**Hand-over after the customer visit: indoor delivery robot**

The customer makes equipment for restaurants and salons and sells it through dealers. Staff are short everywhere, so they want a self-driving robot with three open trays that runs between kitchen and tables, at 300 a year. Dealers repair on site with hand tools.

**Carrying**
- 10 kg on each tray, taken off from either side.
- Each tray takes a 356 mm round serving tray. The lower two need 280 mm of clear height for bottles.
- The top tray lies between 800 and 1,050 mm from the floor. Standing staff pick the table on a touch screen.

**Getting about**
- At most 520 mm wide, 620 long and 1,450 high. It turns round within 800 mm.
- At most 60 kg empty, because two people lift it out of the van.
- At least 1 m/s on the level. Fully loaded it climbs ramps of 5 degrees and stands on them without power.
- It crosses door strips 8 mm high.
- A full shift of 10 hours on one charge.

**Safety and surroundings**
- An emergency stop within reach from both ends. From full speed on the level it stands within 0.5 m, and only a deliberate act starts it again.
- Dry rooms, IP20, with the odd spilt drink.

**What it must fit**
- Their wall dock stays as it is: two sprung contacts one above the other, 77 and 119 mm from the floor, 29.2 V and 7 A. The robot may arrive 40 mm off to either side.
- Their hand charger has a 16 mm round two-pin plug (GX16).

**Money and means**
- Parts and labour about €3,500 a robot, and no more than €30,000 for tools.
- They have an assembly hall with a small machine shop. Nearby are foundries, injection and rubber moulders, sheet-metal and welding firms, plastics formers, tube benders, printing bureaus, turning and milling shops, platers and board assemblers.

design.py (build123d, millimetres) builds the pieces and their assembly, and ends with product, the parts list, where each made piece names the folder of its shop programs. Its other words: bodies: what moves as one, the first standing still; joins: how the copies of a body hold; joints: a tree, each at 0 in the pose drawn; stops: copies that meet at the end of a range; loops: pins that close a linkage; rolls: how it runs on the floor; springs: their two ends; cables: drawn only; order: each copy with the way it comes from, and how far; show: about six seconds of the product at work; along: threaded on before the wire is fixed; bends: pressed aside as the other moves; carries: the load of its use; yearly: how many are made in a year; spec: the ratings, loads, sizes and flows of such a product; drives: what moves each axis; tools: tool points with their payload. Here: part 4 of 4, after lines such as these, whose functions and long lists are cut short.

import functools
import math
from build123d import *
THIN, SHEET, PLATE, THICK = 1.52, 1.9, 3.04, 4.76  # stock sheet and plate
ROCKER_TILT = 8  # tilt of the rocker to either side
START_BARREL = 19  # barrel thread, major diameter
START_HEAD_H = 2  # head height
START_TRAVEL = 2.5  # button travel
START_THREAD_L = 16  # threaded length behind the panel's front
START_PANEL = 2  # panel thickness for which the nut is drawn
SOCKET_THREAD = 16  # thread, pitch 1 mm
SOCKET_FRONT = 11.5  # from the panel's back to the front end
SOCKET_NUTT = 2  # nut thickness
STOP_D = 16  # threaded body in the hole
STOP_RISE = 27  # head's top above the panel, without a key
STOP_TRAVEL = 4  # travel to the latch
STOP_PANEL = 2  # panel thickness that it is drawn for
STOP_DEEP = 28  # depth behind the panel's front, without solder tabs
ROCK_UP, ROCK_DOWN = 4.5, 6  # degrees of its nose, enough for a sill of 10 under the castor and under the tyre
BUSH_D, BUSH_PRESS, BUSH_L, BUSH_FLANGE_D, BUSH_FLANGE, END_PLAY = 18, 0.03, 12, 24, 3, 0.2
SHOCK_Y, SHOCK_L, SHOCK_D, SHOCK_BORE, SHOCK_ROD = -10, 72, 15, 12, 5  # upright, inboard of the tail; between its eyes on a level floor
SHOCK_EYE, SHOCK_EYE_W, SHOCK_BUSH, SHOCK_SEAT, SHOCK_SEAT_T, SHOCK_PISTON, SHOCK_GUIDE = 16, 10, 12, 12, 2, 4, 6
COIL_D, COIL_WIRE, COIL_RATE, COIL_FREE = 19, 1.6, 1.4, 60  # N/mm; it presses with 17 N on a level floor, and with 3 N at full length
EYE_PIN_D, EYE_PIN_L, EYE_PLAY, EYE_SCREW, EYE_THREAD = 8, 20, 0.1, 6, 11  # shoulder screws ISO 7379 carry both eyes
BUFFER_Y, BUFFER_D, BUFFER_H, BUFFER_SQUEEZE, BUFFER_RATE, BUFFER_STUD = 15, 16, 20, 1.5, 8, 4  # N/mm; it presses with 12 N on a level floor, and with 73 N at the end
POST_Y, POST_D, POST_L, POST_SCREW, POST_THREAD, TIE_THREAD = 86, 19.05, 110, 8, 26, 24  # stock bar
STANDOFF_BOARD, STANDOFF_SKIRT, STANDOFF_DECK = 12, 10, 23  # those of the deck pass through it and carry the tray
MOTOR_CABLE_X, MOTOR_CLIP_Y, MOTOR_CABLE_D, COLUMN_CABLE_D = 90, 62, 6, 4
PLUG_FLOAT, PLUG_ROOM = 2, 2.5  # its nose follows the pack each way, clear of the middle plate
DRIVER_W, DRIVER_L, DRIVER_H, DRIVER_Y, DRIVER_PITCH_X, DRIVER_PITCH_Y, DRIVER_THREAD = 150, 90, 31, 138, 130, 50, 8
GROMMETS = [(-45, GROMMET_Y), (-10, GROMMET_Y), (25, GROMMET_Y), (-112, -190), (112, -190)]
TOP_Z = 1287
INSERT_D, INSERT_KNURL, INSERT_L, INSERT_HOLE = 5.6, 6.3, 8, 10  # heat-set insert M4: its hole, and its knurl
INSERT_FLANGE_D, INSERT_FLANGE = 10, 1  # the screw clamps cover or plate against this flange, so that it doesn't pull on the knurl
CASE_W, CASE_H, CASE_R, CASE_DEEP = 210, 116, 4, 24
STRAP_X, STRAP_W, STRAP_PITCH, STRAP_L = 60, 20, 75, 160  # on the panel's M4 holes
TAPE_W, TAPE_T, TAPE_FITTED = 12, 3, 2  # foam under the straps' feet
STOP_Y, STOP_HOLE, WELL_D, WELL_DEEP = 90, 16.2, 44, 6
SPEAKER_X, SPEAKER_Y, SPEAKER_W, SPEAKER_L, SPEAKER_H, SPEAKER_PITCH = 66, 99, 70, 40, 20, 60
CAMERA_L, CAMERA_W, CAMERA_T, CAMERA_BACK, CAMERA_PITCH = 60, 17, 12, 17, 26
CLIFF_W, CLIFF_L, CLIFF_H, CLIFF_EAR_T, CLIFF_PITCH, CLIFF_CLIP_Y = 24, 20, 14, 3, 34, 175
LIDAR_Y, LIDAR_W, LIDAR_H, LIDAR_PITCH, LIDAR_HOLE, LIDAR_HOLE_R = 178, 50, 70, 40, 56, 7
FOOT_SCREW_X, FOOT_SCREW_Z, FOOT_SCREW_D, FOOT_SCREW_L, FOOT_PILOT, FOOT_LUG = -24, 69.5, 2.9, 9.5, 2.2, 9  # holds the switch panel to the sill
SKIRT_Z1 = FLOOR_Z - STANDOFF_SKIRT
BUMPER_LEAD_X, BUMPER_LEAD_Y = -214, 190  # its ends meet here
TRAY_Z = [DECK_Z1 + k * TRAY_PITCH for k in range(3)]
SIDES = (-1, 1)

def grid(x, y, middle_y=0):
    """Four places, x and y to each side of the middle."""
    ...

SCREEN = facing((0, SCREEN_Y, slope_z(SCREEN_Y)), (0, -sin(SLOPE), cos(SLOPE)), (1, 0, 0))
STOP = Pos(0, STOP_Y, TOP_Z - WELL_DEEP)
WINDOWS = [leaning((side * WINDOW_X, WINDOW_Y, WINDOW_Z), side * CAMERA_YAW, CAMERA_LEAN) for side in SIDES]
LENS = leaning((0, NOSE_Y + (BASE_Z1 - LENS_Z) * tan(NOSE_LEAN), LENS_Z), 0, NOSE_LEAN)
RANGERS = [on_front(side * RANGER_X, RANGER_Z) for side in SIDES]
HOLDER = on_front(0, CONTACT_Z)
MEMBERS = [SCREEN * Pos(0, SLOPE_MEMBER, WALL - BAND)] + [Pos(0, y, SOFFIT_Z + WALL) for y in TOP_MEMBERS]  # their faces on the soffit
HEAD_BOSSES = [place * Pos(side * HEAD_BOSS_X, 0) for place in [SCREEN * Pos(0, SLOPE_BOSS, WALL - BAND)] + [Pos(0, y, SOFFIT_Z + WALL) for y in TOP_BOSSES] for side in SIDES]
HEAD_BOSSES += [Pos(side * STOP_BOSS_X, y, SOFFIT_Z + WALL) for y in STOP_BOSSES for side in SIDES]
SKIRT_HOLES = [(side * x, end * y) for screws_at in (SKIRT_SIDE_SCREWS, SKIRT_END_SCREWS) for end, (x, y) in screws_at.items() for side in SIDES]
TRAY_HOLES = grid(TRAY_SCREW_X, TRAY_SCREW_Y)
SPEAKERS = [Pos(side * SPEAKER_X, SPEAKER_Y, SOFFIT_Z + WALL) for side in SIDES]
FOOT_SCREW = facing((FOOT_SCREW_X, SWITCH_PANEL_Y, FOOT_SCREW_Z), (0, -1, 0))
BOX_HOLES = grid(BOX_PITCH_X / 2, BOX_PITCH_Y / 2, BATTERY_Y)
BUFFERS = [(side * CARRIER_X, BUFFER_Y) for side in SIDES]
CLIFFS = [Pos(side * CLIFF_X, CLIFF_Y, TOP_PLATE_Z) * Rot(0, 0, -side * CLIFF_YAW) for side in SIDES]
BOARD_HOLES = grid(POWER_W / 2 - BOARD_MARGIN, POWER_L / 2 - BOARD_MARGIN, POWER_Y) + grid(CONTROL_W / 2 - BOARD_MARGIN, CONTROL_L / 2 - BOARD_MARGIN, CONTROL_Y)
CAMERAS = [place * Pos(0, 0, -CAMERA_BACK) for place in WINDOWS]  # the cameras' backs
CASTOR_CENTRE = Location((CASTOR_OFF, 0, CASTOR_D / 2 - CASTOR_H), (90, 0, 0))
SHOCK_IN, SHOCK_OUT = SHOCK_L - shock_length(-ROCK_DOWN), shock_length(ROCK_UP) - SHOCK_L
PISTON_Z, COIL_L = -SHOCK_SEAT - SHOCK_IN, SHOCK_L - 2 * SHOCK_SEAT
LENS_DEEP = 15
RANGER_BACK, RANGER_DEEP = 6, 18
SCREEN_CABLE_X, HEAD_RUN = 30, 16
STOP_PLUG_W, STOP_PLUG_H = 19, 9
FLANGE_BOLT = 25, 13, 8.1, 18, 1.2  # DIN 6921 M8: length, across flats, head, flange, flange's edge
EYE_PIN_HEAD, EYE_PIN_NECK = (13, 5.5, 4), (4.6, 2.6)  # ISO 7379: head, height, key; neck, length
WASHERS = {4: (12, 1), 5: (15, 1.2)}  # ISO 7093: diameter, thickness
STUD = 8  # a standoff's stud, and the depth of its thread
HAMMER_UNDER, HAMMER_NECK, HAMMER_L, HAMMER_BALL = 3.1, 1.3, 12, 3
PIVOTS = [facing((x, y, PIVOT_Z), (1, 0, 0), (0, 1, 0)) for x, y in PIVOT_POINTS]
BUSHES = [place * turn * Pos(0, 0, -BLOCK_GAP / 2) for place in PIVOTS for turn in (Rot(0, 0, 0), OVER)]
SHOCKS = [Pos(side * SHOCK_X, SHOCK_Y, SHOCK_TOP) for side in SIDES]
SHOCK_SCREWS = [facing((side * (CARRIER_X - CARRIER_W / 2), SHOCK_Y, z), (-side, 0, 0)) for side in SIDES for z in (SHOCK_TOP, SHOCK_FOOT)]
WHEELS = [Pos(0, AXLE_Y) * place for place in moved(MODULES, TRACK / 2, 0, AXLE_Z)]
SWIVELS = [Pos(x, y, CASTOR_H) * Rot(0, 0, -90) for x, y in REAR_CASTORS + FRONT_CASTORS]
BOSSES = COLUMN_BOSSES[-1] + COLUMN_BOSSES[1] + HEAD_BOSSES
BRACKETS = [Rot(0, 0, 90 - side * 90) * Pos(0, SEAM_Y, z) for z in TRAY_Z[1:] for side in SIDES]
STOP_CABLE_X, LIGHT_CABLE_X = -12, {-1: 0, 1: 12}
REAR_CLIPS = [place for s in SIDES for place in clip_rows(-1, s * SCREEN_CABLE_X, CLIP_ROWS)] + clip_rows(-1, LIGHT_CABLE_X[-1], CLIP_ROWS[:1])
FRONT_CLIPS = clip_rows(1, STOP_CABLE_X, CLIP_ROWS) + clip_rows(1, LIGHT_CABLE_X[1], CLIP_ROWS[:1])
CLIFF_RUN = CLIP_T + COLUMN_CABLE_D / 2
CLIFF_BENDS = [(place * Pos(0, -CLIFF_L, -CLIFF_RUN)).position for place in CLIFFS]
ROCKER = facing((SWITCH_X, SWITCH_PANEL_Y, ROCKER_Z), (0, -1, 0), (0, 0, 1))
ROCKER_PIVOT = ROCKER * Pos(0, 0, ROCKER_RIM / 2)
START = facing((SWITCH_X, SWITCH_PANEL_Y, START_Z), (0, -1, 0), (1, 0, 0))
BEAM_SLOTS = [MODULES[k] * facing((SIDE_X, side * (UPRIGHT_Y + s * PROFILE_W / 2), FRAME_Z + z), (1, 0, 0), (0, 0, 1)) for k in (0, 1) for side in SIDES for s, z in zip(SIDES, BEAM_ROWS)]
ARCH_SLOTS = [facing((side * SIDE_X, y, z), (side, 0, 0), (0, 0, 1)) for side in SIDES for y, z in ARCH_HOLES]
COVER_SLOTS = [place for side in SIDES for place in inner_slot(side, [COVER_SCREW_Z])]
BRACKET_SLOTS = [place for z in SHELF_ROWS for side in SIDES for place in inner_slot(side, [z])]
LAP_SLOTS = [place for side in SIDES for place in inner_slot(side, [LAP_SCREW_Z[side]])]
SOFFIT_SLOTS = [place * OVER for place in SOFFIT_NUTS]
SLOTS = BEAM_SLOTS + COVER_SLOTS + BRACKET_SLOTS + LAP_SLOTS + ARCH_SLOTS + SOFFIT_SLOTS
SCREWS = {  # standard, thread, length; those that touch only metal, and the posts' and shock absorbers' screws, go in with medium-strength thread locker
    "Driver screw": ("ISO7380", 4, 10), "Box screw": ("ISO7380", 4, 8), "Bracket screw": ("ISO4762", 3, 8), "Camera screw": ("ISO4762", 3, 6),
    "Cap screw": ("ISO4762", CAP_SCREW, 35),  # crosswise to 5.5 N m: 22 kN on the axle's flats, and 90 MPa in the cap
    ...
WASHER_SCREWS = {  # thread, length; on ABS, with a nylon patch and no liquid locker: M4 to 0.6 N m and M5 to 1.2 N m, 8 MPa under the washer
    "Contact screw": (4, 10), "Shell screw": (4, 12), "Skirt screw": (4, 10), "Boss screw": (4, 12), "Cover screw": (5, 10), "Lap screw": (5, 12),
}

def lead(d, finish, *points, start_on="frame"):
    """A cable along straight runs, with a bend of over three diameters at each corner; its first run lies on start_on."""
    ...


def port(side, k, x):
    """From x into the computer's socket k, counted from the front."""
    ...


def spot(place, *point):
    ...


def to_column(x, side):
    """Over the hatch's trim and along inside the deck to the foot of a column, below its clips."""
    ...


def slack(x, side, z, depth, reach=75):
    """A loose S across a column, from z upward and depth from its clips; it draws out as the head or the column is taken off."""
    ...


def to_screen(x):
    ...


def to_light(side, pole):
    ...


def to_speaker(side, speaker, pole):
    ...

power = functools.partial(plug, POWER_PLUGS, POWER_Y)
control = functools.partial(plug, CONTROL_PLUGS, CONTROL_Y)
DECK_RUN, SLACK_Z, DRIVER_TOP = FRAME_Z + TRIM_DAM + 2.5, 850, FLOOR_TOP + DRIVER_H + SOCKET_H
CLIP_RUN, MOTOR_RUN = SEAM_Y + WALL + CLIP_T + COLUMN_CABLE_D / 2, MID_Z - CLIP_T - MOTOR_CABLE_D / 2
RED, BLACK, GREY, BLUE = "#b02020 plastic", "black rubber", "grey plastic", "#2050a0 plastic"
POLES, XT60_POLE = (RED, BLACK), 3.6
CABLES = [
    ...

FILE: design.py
    lead(3, RED, *power("computer", 228), (86, -20, 228), (*port(1, 0, 86)[0][:2], 228), *port(1, 0, 86)),
    lead(3, BLUE, *control("computer", 236), (*port(1, 1, 90)[0][:2], 236), *port(1, 1, 90)),
    *[lead(3, BLACK, spot(camera, -side * 25, 0, 0), spot(camera, -side * 25, 0, -25), (side * 85, 155, 143), (side * 85, 155, 196), (side * 97, 100, 196), *port(side, 2, 97)) for side, camera in zip(SIDES, CAMERAS)],
    lead(4, BLACK, (LIDAR_W / 2, LIDAR_Y - 8, 202), (62, LIDAR_Y - 8, 202), (104, 100, 202), *port(1, 3, 102)),
    lead(3, BLACK, spot(LENS, 0, 0, -LENS_DEEP), spot(LENS, 0, 0, -LENS_DEEP - 20), (-70, 145, 172), (-70, 145, 202), (-92, 100, 202), *port(-1, 1, 92)),
    *[lead(3, GREY, spot(ranger, 0, 0, -RANGER_DEEP), spot(ranger, 0, 0, -32), (side * 104, 215, 121), (side * 104, 149, 121), (side * 104, 149, 198), (side * 110, 30, 198), (side * 110, 30, 222), *control(name + " ranger", 222)[::-1])
      for side, name, ranger in zip(SIDES, ("left", "right"), RANGERS)],
    lead(3, GREY, (BUMPER_LEAD_X, BUMPER_LEAD_Y, SKIRT_Z1), (BUMPER_LEAD_X, BUMPER_LEAD_Y, 120), (-168, 152, 120), (-168, 152, 198), (-160, 30, 198), (-160, 30, 240), *control("bumper", 240)[::-1]),
    *[lead(COLUMN_CABLE_D, GREY, spot(place, 0, -CLIFF_L / 2, -CLIFF_RUN), bend, (bend.X, 120, bend.Z), (bend.X, 100, 250), *control(name + " floor", 250)[::-1])
      for name, place, bend in zip(("left", "right"), CLIFFS, CLIFF_BENDS)],
    lead(COLUMN_CABLE_D, RED, *power("screen", DECK_RUN), *to_screen(SCREEN_CABLE_X)),
    lead(COLUMN_CABLE_D, BLUE, *port(-1, 0, 82)[::-1], (*port(-1, 0, 82)[0][:2], 232), (-60, -110, 250), (-45, -110, DECK_RUN), *to_screen(-SCREEN_CABLE_X)),
    lead(COLUMN_CABLE_D, "yellow plastic", *power("stop", DECK_RUN), *to_column(STOP_CABLE_X, 1), *slack(STOP_CABLE_X, 1, SLACK_Z, 10), (STOP_CABLE_X, CLIP_RUN, TOP_Z - 21),
         (STOP_CABLE_X, STOP_Y + 48, TOP_Z - 21), spot(STOP, 0, 24, -STOP_DEEP - STOP_PLUG_H / 2), spot(STOP, 0, STOP_PLUG_W / 2, -STOP_DEEP - STOP_PLUG_H / 2)),
    *[lead(1.8, finish, *control(f"{end} light", DECK_RUN, 1.25 * pole), *to_light(side, pole)) for end, side in zip(("rear", "front"), SIDES) for pole, finish in zip(SIDES, POLES)],
    *[lead(1.8, finish, *to_speaker(side, speaker, pole)) for side, speaker in zip(SIDES, SPEAKERS) for pole, finish in zip(SIDES, POLES)],
]


# ================================================================ the product
def named(piece, *numbers):
    return [f"{piece}-{n}" for n in numbers]


def run(piece, last, first=1):
    return named(piece, *range(first, last + 1))


def put(names, way=(0, 0, 1), travel=40):
    return {"put": [names] if isinstance(names, str) else names, "from": [round(v, 5) for v in way], "travel": travel}


def along(names, *moves):
    return {"put": [names] if isinstance(names, str) else names, "path": [list(m) for m in moves]}


def group(name, *steps):
    return {"group": name, "steps": list(steps)}


def out_of(place, sign=1):
    """The way that a place's z axis points."""
    return tuple(Plane(place).z_dir * sign)


def each(piece, places, first=1, sign=1, travel=25):
    """Steps for copies that come along their own axes; those that come the same way share a step."""
    ways = {}
    for n, place in enumerate(places, first):
        ways.setdefault(tuple(round(v, 5) + 0 for v in out_of(place, sign)), []).append(f"{piece}-{n}")
    return [put(names, way, travel) for way, names in ways.items()]


def made(name, material, finish):
    return {name: {"folder": name.lower().replace(" ", "_"), "material": material, "finish": finish}}


def thread(d, pitch, start, end, male=False):
    return {"male": male, "d": d, "pitch": pitch, "from": list(start), "to": list(end)}


def bought(name, what, material, finish, grams, threads=(), **more):
    return {name: {"bought": what, "material": material, "finish": finish, "grams": grams, **({"threads": list(threads)} if threads else {}), **more}}


def blind(d, pitch, points, z, depth):
    return [thread(d, pitch, (x, y, z), (x, y, z + depth)) for x, y in points]


def standoff(name, kind, length, grams):
    return bought(name, f"male-female {kind} standoff M4 x {length} + {STUD}, brass", "brass", "brass", grams,
                  [thread(4, 0.7, (0, 0, 0), (0, 0, -STUD), True), thread(4, 0.7, (0, 0, length), (0, 0, length - STUD))])


def washer_screw(name, d, length):
    (washer, t), (pitch, grams) = WASHERS[d], {4: (0.7, 2.2), 5: (0.8, 3.9)}[d]
    return bought(name, f"button head screw M{d} x {length} with captive washer {washer} x {t} and nylon patch", "steel", "zinc steel", grams, [thread(d, pitch, (0, 0, 0), (0, 0, t - length), True)])


BELOW = (0, 0, -1)
WHITE, TRAY_BLACK = "#f4f4f0 paint", "#24262b paint"
STEEL, SHEET_STEEL, STAINLESS, BRASS = "mild steel S235", "steel DC01", "stainless steel 303", "brass C360"
ALUMINIUM, SHEET_ALUMINIUM, PROFILE = "aluminium 6061-T6", "aluminium 5052-H32", "aluminium 6063-T6"
MOTOR = "brushless servo hub motor 6.5 inch, 24 V 200 W, 6 N m, 15 N m peak, with Hall sensors, 4096-count encoder and built-in spring-applied brake of 5 N m"
CASTOR = "swivel castor 75 x 24, soft polyurethane tread, precision ball bearings in the wheel, double ball race, top plate 60 x 60, 60 kg"
SHOCK = f"coil-over oil shock absorber, eyes {EYE_PIN_D}, stroke {SHOCK_IN + SHOCK_OUT:.0f}, 7 N s/mm, blow-off at 100 N opening and 300 N closing, spring {COIL_RATE} N/mm of free length {COIL_FREE}"
LIDAR = "planar lidar 50 x 50 x 70, 270 degrees, 5 V 3 W"
DISPLAY = "9 inch Android touch panel with amplifier and Wi-Fi, 12 V 8 W"
STOP_BUTTON = "emergency stop button 16 mm, 30 mm head, twist release, 2 NC"
MAIN_SWITCH = "rectangular rocker switch 31 x 25, cut-out 28.5 x 22, 2-pole, 16 A"
START_SWITCH = "panel push button 19 mm, momentary, flush, 5 A"
CHARGE_SOCKET = "GX aviation connector, 16 mm panel socket, 2 pins, 125 V, 7 A"

PIECES = {}
for entry in [
    *[made(name, "ABS", WHITE) for name in ("Base shell", "Skirt", "Deck", "Screen column", "Sensor column", "Head")],
    *[made(name, "ABS", "#f4f4f0 plastic") for name in ("Rear cover", "Front cover", "Soffit", "Boss", "Shell block", "Bay sill")],
    made("Contact holder", "ABS", "black plastic"),
    made("Diffuser", "acrylic", "#10dcf5 plastic"),
    made("Camera window", "acrylic", "#0c2238 plastic"),
    made("Contact strip", BRASS, "nickel"),
    *[made(name, SHEET_STEEL, TRAY_BLACK) for name in ("Tray", "Tray bracket", "Switch panel", "Socket panel")],
    made("Screen strap", SHEET_STEEL, "zinc steel"),
    *[made(name, STEEL, "zinc steel") for name in ("Bottom plate", "Middle plate", "Castor bridge", "Castor mount", "Camera bracket", "Deck beam", "Battery box")],
    *[made(name, SHEET_ALUMINIUM, "aluminium") for name in ("Top plate", "Arch plate")],
    *[made(name, PROFILE, "aluminium") for name in ("Rear upright", "Front upright", "Cross member")],
    *[made(name, ALUMINIUM, "aluminium") for name in ("Post", "Short post", "Spacer", "Wheel carrier", "Axle cap", "Pivot block", "Shock lug", "Shelf sleeve")],
    made("Pivot pin", STAINLESS, "stainless steel"),
    made("Battery pad", "foam", "black foam"),
    made("Power board", "FR4", "#1c6b3a plastic"),
    made("Control board", "FR4", "#1c6b3a plastic"),
    bought("Motor stator", MOTOR, "steel", "steel", 1250),
    bought("Motor winding", MOTOR, "copper", "copper", 380),
    bought("Motor encoder", MOTOR, "FR4", "#1c6b3a plastic", 20),
    bought("Motor brake", MOTOR, "steel", "steel", 260),
    bought("Motor brake lining", MOTOR, "phenolic", "black plastic", 10),
    bought("Motor bearing inner", MOTOR, "bearing steel", "steel", 14),
    bought("Motor bearing outer", MOTOR, "bearing steel", "steel", 26),
    bought("Motor rotor", MOTOR, "aluminium", "dark grey paint", 640),
    bought("Motor magnets", MOTOR, "NdFeB", "nickel", 210),
    bought("Tyre", MOTOR, "rubber", "black rubber", 340),
    bought("Castor plate", CASTOR, "zinc steel", "zinc steel", 115),
    bought("Castor fork", CASTOR, "zinc steel", "zinc steel", 110),
    bought("Castor wheel", CASTOR, "polyurethane", "grey rubber", 105),
    bought("Shock body", SHOCK, "aluminium", "black paint", 20),
    bought("Shock rod", SHOCK, "steel", "chrome", 16),
    bought("Shock spring", SHOCK, "spring steel", "zinc steel", 9),
    bought("Shock screw", f"shoulder screw {EYE_PIN_D} x {EYE_PIN_L}, M{EYE_SCREW}, ISO 7379, 12.9", "alloy steel 12.9", "blackened steel", 15.1,
           [thread(EYE_SCREW, 1, (0, 0, -EYE_PIN_NECK[1]), (0, 0, -EYE_THREAD), True)]),  # to 5 N m
    bought("Post screw", f"hex flange bolt M{POST_SCREW} x {FLANGE_BOLT[0]}, class 8.8, zinc plated, DIN 6921", "steel, class 8.8", "zinc steel", 18.7,
           [thread(POST_SCREW, 1.25, (0, 0, -2.5), (0, 0, -FLANGE_BOLT[0]), True)]),
    bought("Battery", "LiFePO4 battery pack 25.6 V 25 Ah, with protection board, thermistor and blind-mate socket", "plastic", "#1f8fc4 plastic", 6000),
    bought("Battery plug", f"blind-mate battery connector, floating {PLUG_FLOAT} mm each way, 2 poles, 50 A, panel mount", "pa66", "black plastic", 22),
    bought("Motor driver", "two-channel hub motor servo driver 24 V, 2 x 10 A, 25 A peak, CAN, 24 V enable input with quick stop, two brake outputs", "aluminium", "black paint", 430,
           blind(4, 0.7, grid(DRIVER_PITCH_X / 2, DRIVER_PITCH_Y / 2), 0, DRIVER_THREAD)),
    bought("Computer", "fanless navigation computer 12 V 12 W", "aluminium", "dark grey paint", 520),
    bought("Lidar base", LIDAR, "aluminium", "black paint", 95),
    bought("Lidar window", LIDAR, "PC", "black plastic", 35),
    bought("Depth camera", "depth camera 60 x 17, USB, 5 V 2 W", "aluminium", "dark grey paint", 22, blind(3, 0.5, [(side * CAMERA_PITCH / 2, 0) for side in SIDES], 0, 5)),
    bought("Dock camera", "camera module with 14 mm lens barrel, USB, 5 V 1 W", "plastic", "black plastic", 10),
    bought("Ranger", "twin ultrasonic sensor, 14 mm probes, 5 V 0.1 W", "plastic", "black plastic", 14),
    bought("Floor sensor", "time-of-flight cliff sensor, 8 x 8 zones in 45 degrees, 30 Hz, CAN, 12 V 0.4 W", "plastic", "black plastic", 8),
    bought("Bumper", "safety switching edge sensor 22 x 18, 8k2, self-adhesive, cut to length", "rubber EPDM", "black rubber", 440),
    bought("Light bar", "LED bar in aluminium channel, cyan, 12 V 3 W", "aluminium", "aluminium", 55),
    bought("Screen case", DISPLAY, "PC-ABS", "#101012 plastic", 420, blind(4, 0.7, grid(STRAP_X, STRAP_PITCH / 2), -CASE_DEEP, 7)),
    bought("Screen glass", DISPLAY, "glass", "#4a5080 plastic", 100),
    bought("Speaker", "boxed loudspeaker 70 x 40, 4 ohm 3 W", "ABS", "black plastic", 45, blind(3, 0.5, [(side * SPEAKER_PITCH / 2, 0) for side in SIDES], 0, 7)),
    bought("Stop button body", STOP_BUTTON, "pa6", "black plastic", 5, [thread(STOP_D, 1, (0, 0, -9.5), (0, 0, -0.5), True)]),
    bought("Stop button head", STOP_BUTTON, "pa6", "#c01824 plastic", 6),
    bought("Stop button nut", STOP_BUTTON, "pa6", "grey plastic", 1.5, [thread(STOP_D, 1, (0, 0, -5.9), (0, 0, -STOP_PANEL))]),
    bought("Stop button contacts", STOP_BUTTON, "pa6", "grey plastic", 5),
    bought("Stop plug", "push-on plug for a 16 mm stop button, four 2.8 mm receptacles", "pa66", "yellow plastic", 3),
    bought("Main switch housing", MAIN_SWITCH, "pa66", "black plastic", 10.9),
    bought("Main switch rocker", MAIN_SWITCH, "pa66", "black plastic", 3.6),
    bought("Start button body", START_SWITCH, "stainless steel 304", "stainless steel", 21.6, [thread(START_BARREL, 1, (0, 0, 0), (0, 0, -START_THREAD_L), True)]),
    bought("Start button cap", START_SWITCH, "stainless steel 304", "stainless steel", 3.6),
    bought("Start button nut", START_SWITCH, "nickel brass", "nickel", 4.2, [thread(START_BARREL, 1, (0, 0, -START_PANEL), (0, 0, -START_PANEL - 3))]),
    bought("Charge socket shell", CHARGE_SOCKET, "zinc alloy, nickel plated", "nickel", 9.6, [thread(SOCKET_THREAD, 1, (0, 0, 0), (0, 0, SOCKET_FRONT), True)]),
    bought("Charge socket insert", CHARGE_SOCKET, "phenolic", "black plastic", 1.2),
    bought("Charge socket pins", CHARGE_SOCKET, "brass, silver plated", "brass", 0.91),
    bought("Charge socket nut", CHARGE_SOCKET, "brass, nickel plated", "nickel", 1.4, [thread(SOCKET_THREAD, 1, (0, 0, 2), (0, 0, 2 + SOCKET_NUTT))]),
    bought("Bush", "flanged sintered bush 12 x 18 x 12, flange 24 x 3", "sintered bronze", "bronze", 15),
    bought("Buffer", f"cellular polyurethane spring buffer {BUFFER_D} x {BUFFER_H}, {BUFFER_RATE} N/mm, with stud M{BUFFER_STUD} x {STUD}", "polyurethane foam", "#d8c890 plastic", 4,
           [thread(BUFFER_STUD, 0.7, (0, 0, 0), (0, 0, -STUD), True)]),
    bought("Grommet", "rubber grommet for a 28 mm hole, 28 x 20, 3 mm panel", "rubber", "black rubber", 4, flexible=True),
    bought("Hatch trim", "rubber edge trim for a 5 mm panel with a sealing lip 20 high, cut to length", "rubber EPDM", "black rubber", 100, flexible=True),
    *[bought(name, f"self-adhesive cable clip for {COLUMN_CABLE_D} mm, nylon", "pa66", "#f4f4f0 plastic", 0.5) for name in ("Column clip", "Sensor clip")],
    bought("Motor clip", f"self-adhesive cable clip for {MOTOR_CABLE_D} mm, nylon", "pa66", "#f4f4f0 plastic", 0.6),
    bought("Strap tape", f"self-adhesive foam tape {TAPE_W} x {TAPE_T}, cut to length", "foam", "black foam", 0.1),
    bought("Ring terminal", "crimp ring terminal M4, 1.5-2.5 mm2", "copper, tinned", "tin", 0.8),
    bought("Hammer nut", "slot nut with sprung ball for profile 20, slot 6, M5, steel", "mild steel", "zinc steel", 2.5, [thread(5, 0.8, (0, 0, HAMMER_NECK), (0, 0, -HAMMER_UNDER))]),
    standoff("Skirt standoff", "12 mm round", STANDOFF_SKIRT, 9.5),
    standoff("Deck standoff", "hexagon", STANDOFF_DECK, 8.2),
    bought("Insert", f"flanged heat-set insert M4 x {INSERT_L}, flange {INSERT_FLANGE_D} x {INSERT_FLANGE}, knurl {INSERT_KNURL}, for a {INSERT_D} hole", "brass", "brass", 1.5,
           [thread(4, 0.7, (0, 0, 0), (0, 0, -INSERT_FLANGE - INSERT_L))]),
    *[washer_screw(name, *size) for name, size in WASHER_SCREWS.items()],
    {"Board standoff": {"bought": f"STANDOFF M3x{STANDOFF_BOARD}"}},
    {"Beam nut": {"bought": "ISO7040 M5"}, "Clinch nut": {"bought": "CLINCH M4"}, "Foot screw": {"bought": f"TAPPING {FOOT_SCREW_D}x{FOOT_SCREW_L}"}},
    {name: {"bought": f"{standard} M{d}x{length}"} for name, (standard, d, length) in SCREWS.items()},
]:
    PIECES.update(entry)

for name, threads in {
    "Bottom plate": blind(4, 0.7, SKIRT_HOLES + BOX_HOLES + BUFFERS, 0, THICK),
    "Top plate": blind(4, 0.7, TRAY_HOLES, 0, THICK),
}.items():
    PIECES[name]["threads"] = threads

HANDS = list(enumerate(("left", "right"), 1))
CORNERS = list(enumerate(("rear left", "rear right", "front left", "front right"), 1))
two = lambda piece, k: named(piece, 2 * k - 1, 2 * k)
four = lambda piece, k: run(piece, 4 * k, 4 * k - 3)
castor = lambda k: [f"Castor plate-{k}", f"Castor fork-{k}", f"Castor wheel-{k}"]
carried = lambda k: [f"Motor stator-{k}", f"Motor winding-{k}", f"Motor encoder-{k}", f"Motor brake-{k}", *two("Motor bearing inner", k)]
turning = lambda k: [f"Motor rotor-{k}", f"Motor magnets-{k}", f"Motor brake lining-{k}", f"Tyre-{k}", *two("Motor bearing outer", k)]
shock = lambda k: [f"Shock body-{k}", f"Shock rod-{k}", f"Shock spring-{k}"]

BODIES = {"frame": ["Bottom plate-1"], "stop head": ["Stop button head-1"], "rocker": ["Main switch rocker-1"], "start cap": ["Start button cap-1"]}
JOINTS = [
    {"name": "stop button", "type": "slide", "on": "frame", "moves": "stop head", "at": spot(STOP, 0, 0, STOP_RISE), "axis": BELOW, "range": [0, STOP_TRAVEL]},
    {"name": "main switch", "type": "hinge", "on": "frame", "moves": "rocker", "at": tuple(ROCKER_PIVOT.position), "axis": tuple(Plane(ROCKER).y_dir), "range": [-2 * ROCKER_TILT, 0]},
    {"name": "start button", "type": "slide", "on": "frame", "moves": "start cap", "at": spot(START, 0, 0, START_HEAD_H), "axis": out_of(START, -1), "range": [0, START_TRAVEL]},
]
STOPS, LOOPS, SPRINGS, ROLLING = [], [], [], []
for (k, hand), top in zip(HANDS, SHOCKS):
    BODIES[f"{hand} carrier"] = [f"Wheel carrier-{k}", f"Axle cap-{k}", *four("Cap screw", k), f"Pivot pin-{k}", f"Pin screw-{k}", f"Shock screw-{2 * k}", *carried(k),
                                 f"Castor mount-{k}", *two("Mount screw", k), f"Castor plate-{k + 2}", *four("Castor screw", k + 2)]
    BODIES[f"{hand} wheel"], BODIES[f"{hand} shock"], BODIES[f"{hand} shock rod"] = turning(k), [f"Shock body-{k}"], [f"Shock rod-{k}"]
    JOINTS += [{"name": f"{hand} suspension", "type": "hinge", "on": "frame", "moves": f"{hand} carrier", "at": tuple(PIVOTS[k - 1].position), "axis": [1, 0, 0], "range": [-ROCK_DOWN, ROCK_UP]},  # 0 on a level floor
               {"name": f"{hand} wheel", "type": "hinge", "on": f"{hand} carrier", "moves": f"{hand} wheel", "at": tuple(WHEELS[k - 1].position), "axis": [-1, 0, 0]},
               {"name": f"{hand} shock swing", "type": "hinge", "on": "frame", "moves": f"{hand} shock", "at": tuple(top.position), "axis": [1, 0, 0]},
               {"name": f"{hand} shock stroke", "type": "slide", "on": f"{hand} shock", "moves": f"{hand} shock rod", "at": spot(top, 0, 0, PISTON_Z), "axis": [0, 0, 1], "range": [-SHOCK_OUT, SHOCK_IN]}]
    LOOPS.append({"between": [f"{hand} shock rod", f"{hand} carrier"], "at": spot(top, 0, 0, -SHOCK_L), "axis": [1, 0, 0]})
    SPRINGS.append({"copy": f"Shock spring-{k}", "from": [f"{hand} shock rod", spot(top, 0, 0, -SHOCK_SEAT - COIL_L)], "to": [f"{hand} shock", spot(top, 0, 0, -SHOCK_SEAT)]})
    STOPS += [{"joint": f"{hand} suspension", "at": angle, "between": [f"Shock rod-{k}", f"Shock body-{k}"]} for angle in (ROCK_UP, -ROCK_DOWN)]
    ROLLING.append([f"{hand} wheel", f"Tyre-{k}"])
for (k, corner), place, mount in zip(CORNERS, SWIVELS, ("frame", "frame", "left carrier", "right carrier")):
    BODIES[f"{corner} fork"], BODIES[f"{corner} castor"] = [f"Castor fork-{k}"], [f"Castor wheel-{k}"]
    JOINTS += [{"name": f"{corner} swivel", "type": "hinge", "on": mount, "moves": f"{corner} fork", "at": tuple(place.position), "axis": [0, 0, 1]},
               {"name": f"{corner} castor", "type": "hinge", "on": f"{corner} fork", "moves": f"{corner} castor", "at": tuple((place * CASTOR_CENTRE).position), "axis": [-1, 0, 0]}]
    ROLLING.append([f"{corner} castor", f"Castor wheel-{k}"])

SHELL_OF_BOSS = ["Screen column-1"] * 6 + ["Sensor column-1"] * 6 + ["Head-1"] * len(HEAD_BOSSES)
COVER_CLIPS = {"Rear": run("Column clip", len(REAR_CLIPS)), "Front": run("Column clip", len(REAR_CLIPS + FRONT_CLIPS), len(REAR_CLIPS) + 1)}
JOINS = [
    *[[bush, f"Pivot block-{k}", "press"] for k, _ in HANDS for bush in two("Bush", k)],
    *[[bridge, "Bottom plate-1", "weld"] for bridge in run("Castor bridge", 2)],
    *[[nut, f"Tray bracket-{k}", "press"] for k in range(1, 5) for nut in two("Clinch nut", k)],
    *[[piece, "Middle plate-1", "glue"] for piece in run("Battery pad", 2) + run("Motor clip", 2)],
    *[[clip, "Top plate-1", "glue"] for clip in run("Sensor clip", 2)],
    *[[clip, f"{end} cover-1", "glue"] for end, clips in COVER_CLIPS.items() for clip in clips],
    *[[tape, f"Screen strap-{k}", "glue"] for k in (1, 2) for tape in two("Strap tape", k)],
    *[[grommet, "Middle plate-1", "snap"] for grommet in run("Grommet", len(GROMMETS))],
    *[[post, "Middle plate-1", "press"] for post in run("Board standoff", len(BOARD_HOLES))],
    ["Hatch trim-1", "Top plate-1", "snap"],  # pushed on, it grips the edge
    ["Charge socket insert-1", "Charge socket shell-1", "crimp"],
    ["Main switch housing-1", "Switch panel-1", "snap"],
    ["Stop plug-1", "Stop button contacts-1", "press"],
    *[[f"Boss-{n}", shell, "glue"] for n, shell in enumerate(SHELL_OF_BOSS, 1)],
    *[[f"Insert-{n}", seat, "press"] for n, seat in enumerate(run("Boss", len(BOSSES)) + run("Shell block", 4), 1)],  # knurled and melted in
    *[[piece, "Base shell-1", "glue"] for piece in run("Shell block", 4) + run("Camera window", 2) + run("Ranger", 2) + ["Dock camera-1"]],
    ["Screen glass-1", "Screen case-1", "glue"],
    ["Bay sill-1", "Skirt-1", "glue"],
    ["Bumper-1", "Skirt-1", "glue"],
    ["Diffuser-1", "Screen column-1", "glue"],
    ["Diffuser-2", "Sensor column-1", "glue"],
    *[[f"Light bar-{k}", f"Diffuser-{k}", "glue"] for k in (1, 2)],  # double-sided tape
]


def pivot_steps(k, hand):
    inboard = out_of(SHOCK_SCREWS[2 * k - 1])
    return [group(f"{hand} pivot", put(f"Pivot block-{k}"), put(f"Short post-{k}"), put(f"Post screw-{k + 2}", BELOW, 110),
                  *[along(f"Bush-{n}", Vector(out_of(BUSHES[n - 1])) * BUSH_L, (0, 0, -40)) for n in (2 * k - 1, 2 * k)],
                  put(f"Wheel carrier-{k}", BELOW, 90), put(f"Pivot pin-{k}", (1, 0, 0), 60), put(f"Pin screw-{k}", BELOW, 15),
                  put(f"Castor mount-{k}", BELOW), put(two("Mount screw", k), BELOW),
                  put(shock(k), inboard), put(f"Shock screw-{2 * k}", inboard), put(f"Shock lug-{k}"), put(f"Shock screw-{2 * k - 1}", inboard)),
            put(f"@{hand} pivot", travel=60), put(named("Block screw", k, k + 2) + named("Cheek screw", k, k + 2), BELOW),
            put(carried(k) + turning(k), BELOW, 110), put(f"Axle cap-{k}", BELOW), put(four("Cap screw", k), BELOW)]


def bosses(first, last):
    return [step for n in range(first, last + 1) for step in (group(f"boss {n}", put(f"Boss-{n}"), put(f"Insert-{n}", out_of(BOSSES[n - 1], -1), 15)), put(f"@boss {n}", out_of(BOSSES[n - 1], -1), 60))]

def column_steps(k, side, shell):
    inward = (0, -side, 0)
    return [group(shell.lower(), put(f"{shell}-1"), *bosses(6 * k - 5, 6 * k), put(f"Diffuser-{k}", inward, 60), put(f"Light bar-{k}", inward, 60)),
            put(f"@{shell.lower()}", (0, side, 0), 80), put(run("Boss screw", 6 * k, 6 * k - 5), inward, 20)]


UPRIGHT_NUTS = sorted(range(1, len(SLOTS) - len(SOFFIT_SLOTS) + 1), key=lambda n: SLOTS[n - 1].position.Z)
FIRST_SOFFIT_NUT = len(UPRIGHT_NUTS) + 1
# Service: the lowest tray and the deck (four screws) uncover the hatch and the tie bolts. With those out the arch lifts off, which frees lidar and floor sensors;
# the base shell follows it (four screws, inside the skirt's opening).
# With the robot on blocks 120 high and nothing else taken off, a castor drops through its well (four screws), and a wheel with its cap;
# the battery drops out of its plug (four screws), and through its opening come motor driver, cameras and shock absorbers.
ORDER = [
    put("Bottom plate-1"), put(run("Castor bridge", 2)), put(run("Buffer", 2)),
    *[step for k, hand in HANDS for step in pivot_steps(k, hand)],
    *[put(castor(k), BELOW, 60) for k, _ in CORNERS], put(run("Castor screw", 16), BELOW, 110),
    put("Motor driver-1"), put(run("Driver screw", 4), BELOW),
    *[step for k, hand in HANDS for step in (
        group(f"{hand} camera", put(f"Camera bracket-{k}"), put(f"Depth camera-{k}", out_of(CAMERAS[k - 1]), 20), put(two("Camera screw", k), out_of(CAMERAS[k - 1], -1), 15)), put(f"@{hand} camera"))],
    put(run("Bracket screw", 4), BELOW),
    put(run("Post", 2)), put(run("Post screw", 2), BELOW),
    group("middle plate", put("Middle plate-1"), put(run("Board standoff", 8), BELOW, 15), put(run("Grommet", len(GROMMETS))), put(run("Battery pad", 2) + run("Motor clip", 2), BELOW)),
    put("@middle plate"), put(run("Lug screw", 4)), put(["Lidar base-1", "Lidar window-1"]), put(run("Lidar screw", 4)), put("Battery plug-1"), put(run("Plug screw", 2)),
    put(["Power board-1", "Control board-1"]), put(run("Board screw", 8)), put("Computer-1"), put(run("Computer screw", 4)),
    group("switch panel", put("Switch panel-1"), put(["Main switch housing-1", "Main switch rocker-1"], (0, -1, 0)), put(["Start button body-1", "Start button cap-1"], (0, -1, 0), 50), put("Start button nut-1", (0, 1, 0), 50)),
    group("socket panel", put("Socket panel-1"), put(["Charge socket shell-1", "Charge socket insert-1", "Charge socket pins-1"], (0, 1, 0)), put("Charge socket nut-1", (0, -1, 0))),
    put("@switch panel", (0, -1, 0), 60), put("@socket panel", (0, -1, 0), 60), put(run("Panel screw", 4)), put(run("Spacer", 4)),
    group("base shell", put("Base shell-1"),
          *[step for n in range(1, 5) for step in (group(f"block {n}", put(f"Shell block-{n}"), put(f"Insert-{len(BOSSES) + n}", BELOW, 15)), put(f"@block {n}", BELOW))],
          *each("Camera window", WINDOWS, travel=15), along("Dock camera-1", Vector(out_of(LENS, -1)) * 60, (0, 0, -120)),
          along(run("Ranger", 2), Vector(out_of(HOLDER, -1)) * 25, (0, 0, -90)), put(run("Contact strip", 2), out_of(HOLDER), 20),
          along("Contact holder-1", Vector(out_of(HOLDER, -1)) * 20, (0, 0, -90)), put(run("Contact screw", 4), out_of(HOLDER, -1), 20),
          put(run("Ring terminal", 2), out_of(HOLDER, -1), 20), put(run("Terminal screw", 2), out_of(HOLDER, -1), 20)),
    put("@base shell", travel=230), put(run("Shell screw", 4), BELOW), put(run("Skirt standoff", 8), BELOW),
    group("skirt", put("Skirt-1"), put("Bumper-1"), put("Bay sill-1")), put("@skirt", BELOW, 180), put(run("Skirt screw", 8), BELOW),
    put("Foot screw-1", out_of(FOOT_SCREW)),
    group("upper frame", put("Top plate-1"), put("Hatch trim-1"), put(run("Deck standoff", 4)), put(run("Rear upright", 2) + run("Front upright", 2)), put(run("Upright screw", 8), BELOW),
          put(run("Floor sensor", 2) + run("Sensor clip", 2), BELOW), put(run("Sensor screw", 4), BELOW),
          *[put(f"Hammer nut-{n}", travel=round(TOP_Z - SLOTS[n - 1].position.Z)) for n in UPRIGHT_NUTS],  # each is slid to its height, where its ball holds it
          put("Deck beam-1", (-1, 0, 0), 130), put("Deck beam-2", (1, 0, 0), 130), put(run("Beam bolt", 4), BELOW), put(run("Beam nut", 4)),
          put("Arch plate-1", (-1, 0, 0)), put("Arch plate-2", (1, 0, 0)), *each("Frame screw", BEAM_SLOTS + ARCH_SLOTS),
          *[step for k, place in enumerate(MEMBERS, 1) for step in (
              group(f"member {k}", put(f"Cross member-{k}"), put(f"Hammer nut-{FIRST_SOFFIT_NUT + 2 * k - 2}", (-1, 0, 0), 20), put(f"Hammer nut-{FIRST_SOFFIT_NUT + 2 * k - 1}", (1, 0, 0), 20)),
              put(f"@member {k}", out_of(place), 60))],
          put(run("Member screw", 6), (-1, 0, 0)), put(run("Member screw", 12, 7), (1, 0, 0))),
    put("@upper frame"), put(run("Tie bolt", 4), travel=110),
    along("Deck-1", (0, 0, 45), (480, 0, 0)),
    *[step for side, (end, clips) in zip(SIDES, COVER_CLIPS.items()) for step in (
        group(f"{end.lower()} cover", put(f"{end} cover-1"), put(clips, (0, side, 0))), along(f"@{end.lower()} cover", (0, -20 * side, 0), (300, 0, 0)))],
    *each("Cover screw", COVER_SLOTS),
    group("soffit", put("Soffit-1"), put(run("Speaker", 2)), put(run("Speaker screw", 4), BELOW)), along("@soffit", (0, 0, -35), (300, 0, 0)),
    *each("Cover screw", SOFFIT_SLOTS, len(COVER_SLOTS) + 1), *each("Lap screw", LAP_SLOTS),
    *column_steps(1, -1, "Screen column"), *column_steps(2, 1, "Sensor column"),
    group("head", put("Head-1"), *bosses(13, len(BOSSES)), put(["Screen case-1", "Screen glass-1"], out_of(SCREEN)),
          *[step for k in (1, 2) for step in (group(f"strap {k}", put(f"Screen strap-{k}"), put(two("Strap tape", k), out_of(SCREEN), 15)), put(f"@strap {k}", out_of(SCREEN, -1), 60))],
          put(run("Strap screw", 4), out_of(SCREEN, -1), 60),
          put(["Stop button body-1", "Stop button head-1"]), put("Stop button nut-1", BELOW, 60), put("Stop button contacts-1", BELOW, 60), put("Stop plug-1", BELOW, 20)),
    put("@head", travel=230), *each("Boss screw", HEAD_BOSSES, 13, -1),
    *each("Shelf sleeve", BRACKET_SLOTS),
    *[step for k, place in enumerate(BRACKETS, 1) for step in (
        group(f"bracket {k}", put(f"Tray bracket-{k}"), put(two("Clinch nut", k), BELOW, 10)), along(f"@bracket {k}", Plane(place).y_dir * -20, (300, 0, 0)))],
    *each("Shelf screw", BRACKET_SLOTS), put(run("Tray", 3), (1, 0, 0), 480), put(run("Deck screw", 4) + run("Tray screw", 8), travel=20),
    group("battery", put("Battery box-1"), put("Battery-1", travel=70)), put("@battery", BELOW, 150), put(run("Box screw", 4), BELOW),
]

swivels = lambda angles: {f"{corner} swivel": angle for (_, corner), angle in zip(CORNERS, angles)}
product = {
    "name": "Three-tray delivery robot",
    "yearly": 300,
    "pieces": PIECES,
    "bodies": BODIES,
    "joins": JOINS,
    "joints": JOINTS,
    "stops": STOPS,
    "loops": LOOPS,
    "springs": SPRINGS,
    "bends": [[f"Buffer-{k}", f"Wheel carrier-{k}"] for k, _ in HANDS],
    "rolls": {"along": [0, 1, 0], "wheels": ROLLING},
    "drives": [{"joint": f"{hand} wheel", "by": [f"Motor stator-{k}", f"Motor rotor-{k}"], "rated": 6, "peak": 15, "speed": 830, "brake": True} for k, hand in HANDS],
    "tools": [{"on": f"Tray-{k}", "at": [0, 0, z + THIN], "payload_kg": 10} for k, z in enumerate(TRAY_Z, 1)],
    "carries": [{"on": [tray], "newtons": 100} for tray in run("Tray", 3)],
    "cables": CABLES,
    "order": ORDER,
    "show": [
        {"light": True, "seconds": 0.5},
        {"move": {"roll": 600}, "seconds": 2},
        {"move": swivels((180, -180, 180, -180)), "seconds": 0.8},
        {"move": {"roll": 0}, "seconds": 2},
        {"move": {"stop button": STOP_TRAVEL}, "seconds": 0.4},
        {"move": {"stop button": 0}, "seconds": 0.4},
        {"move": {"start button": START_TRAVEL}, "seconds": 0.3},
        {"move": {"start button": 0}, "seconds": 0.3},
    ],
    "spec": {"grams": 50000, "size": [460, 556, 1308], "volts": 25.6, "watts": 63, "ip": 20, "run_hours": 10},
}
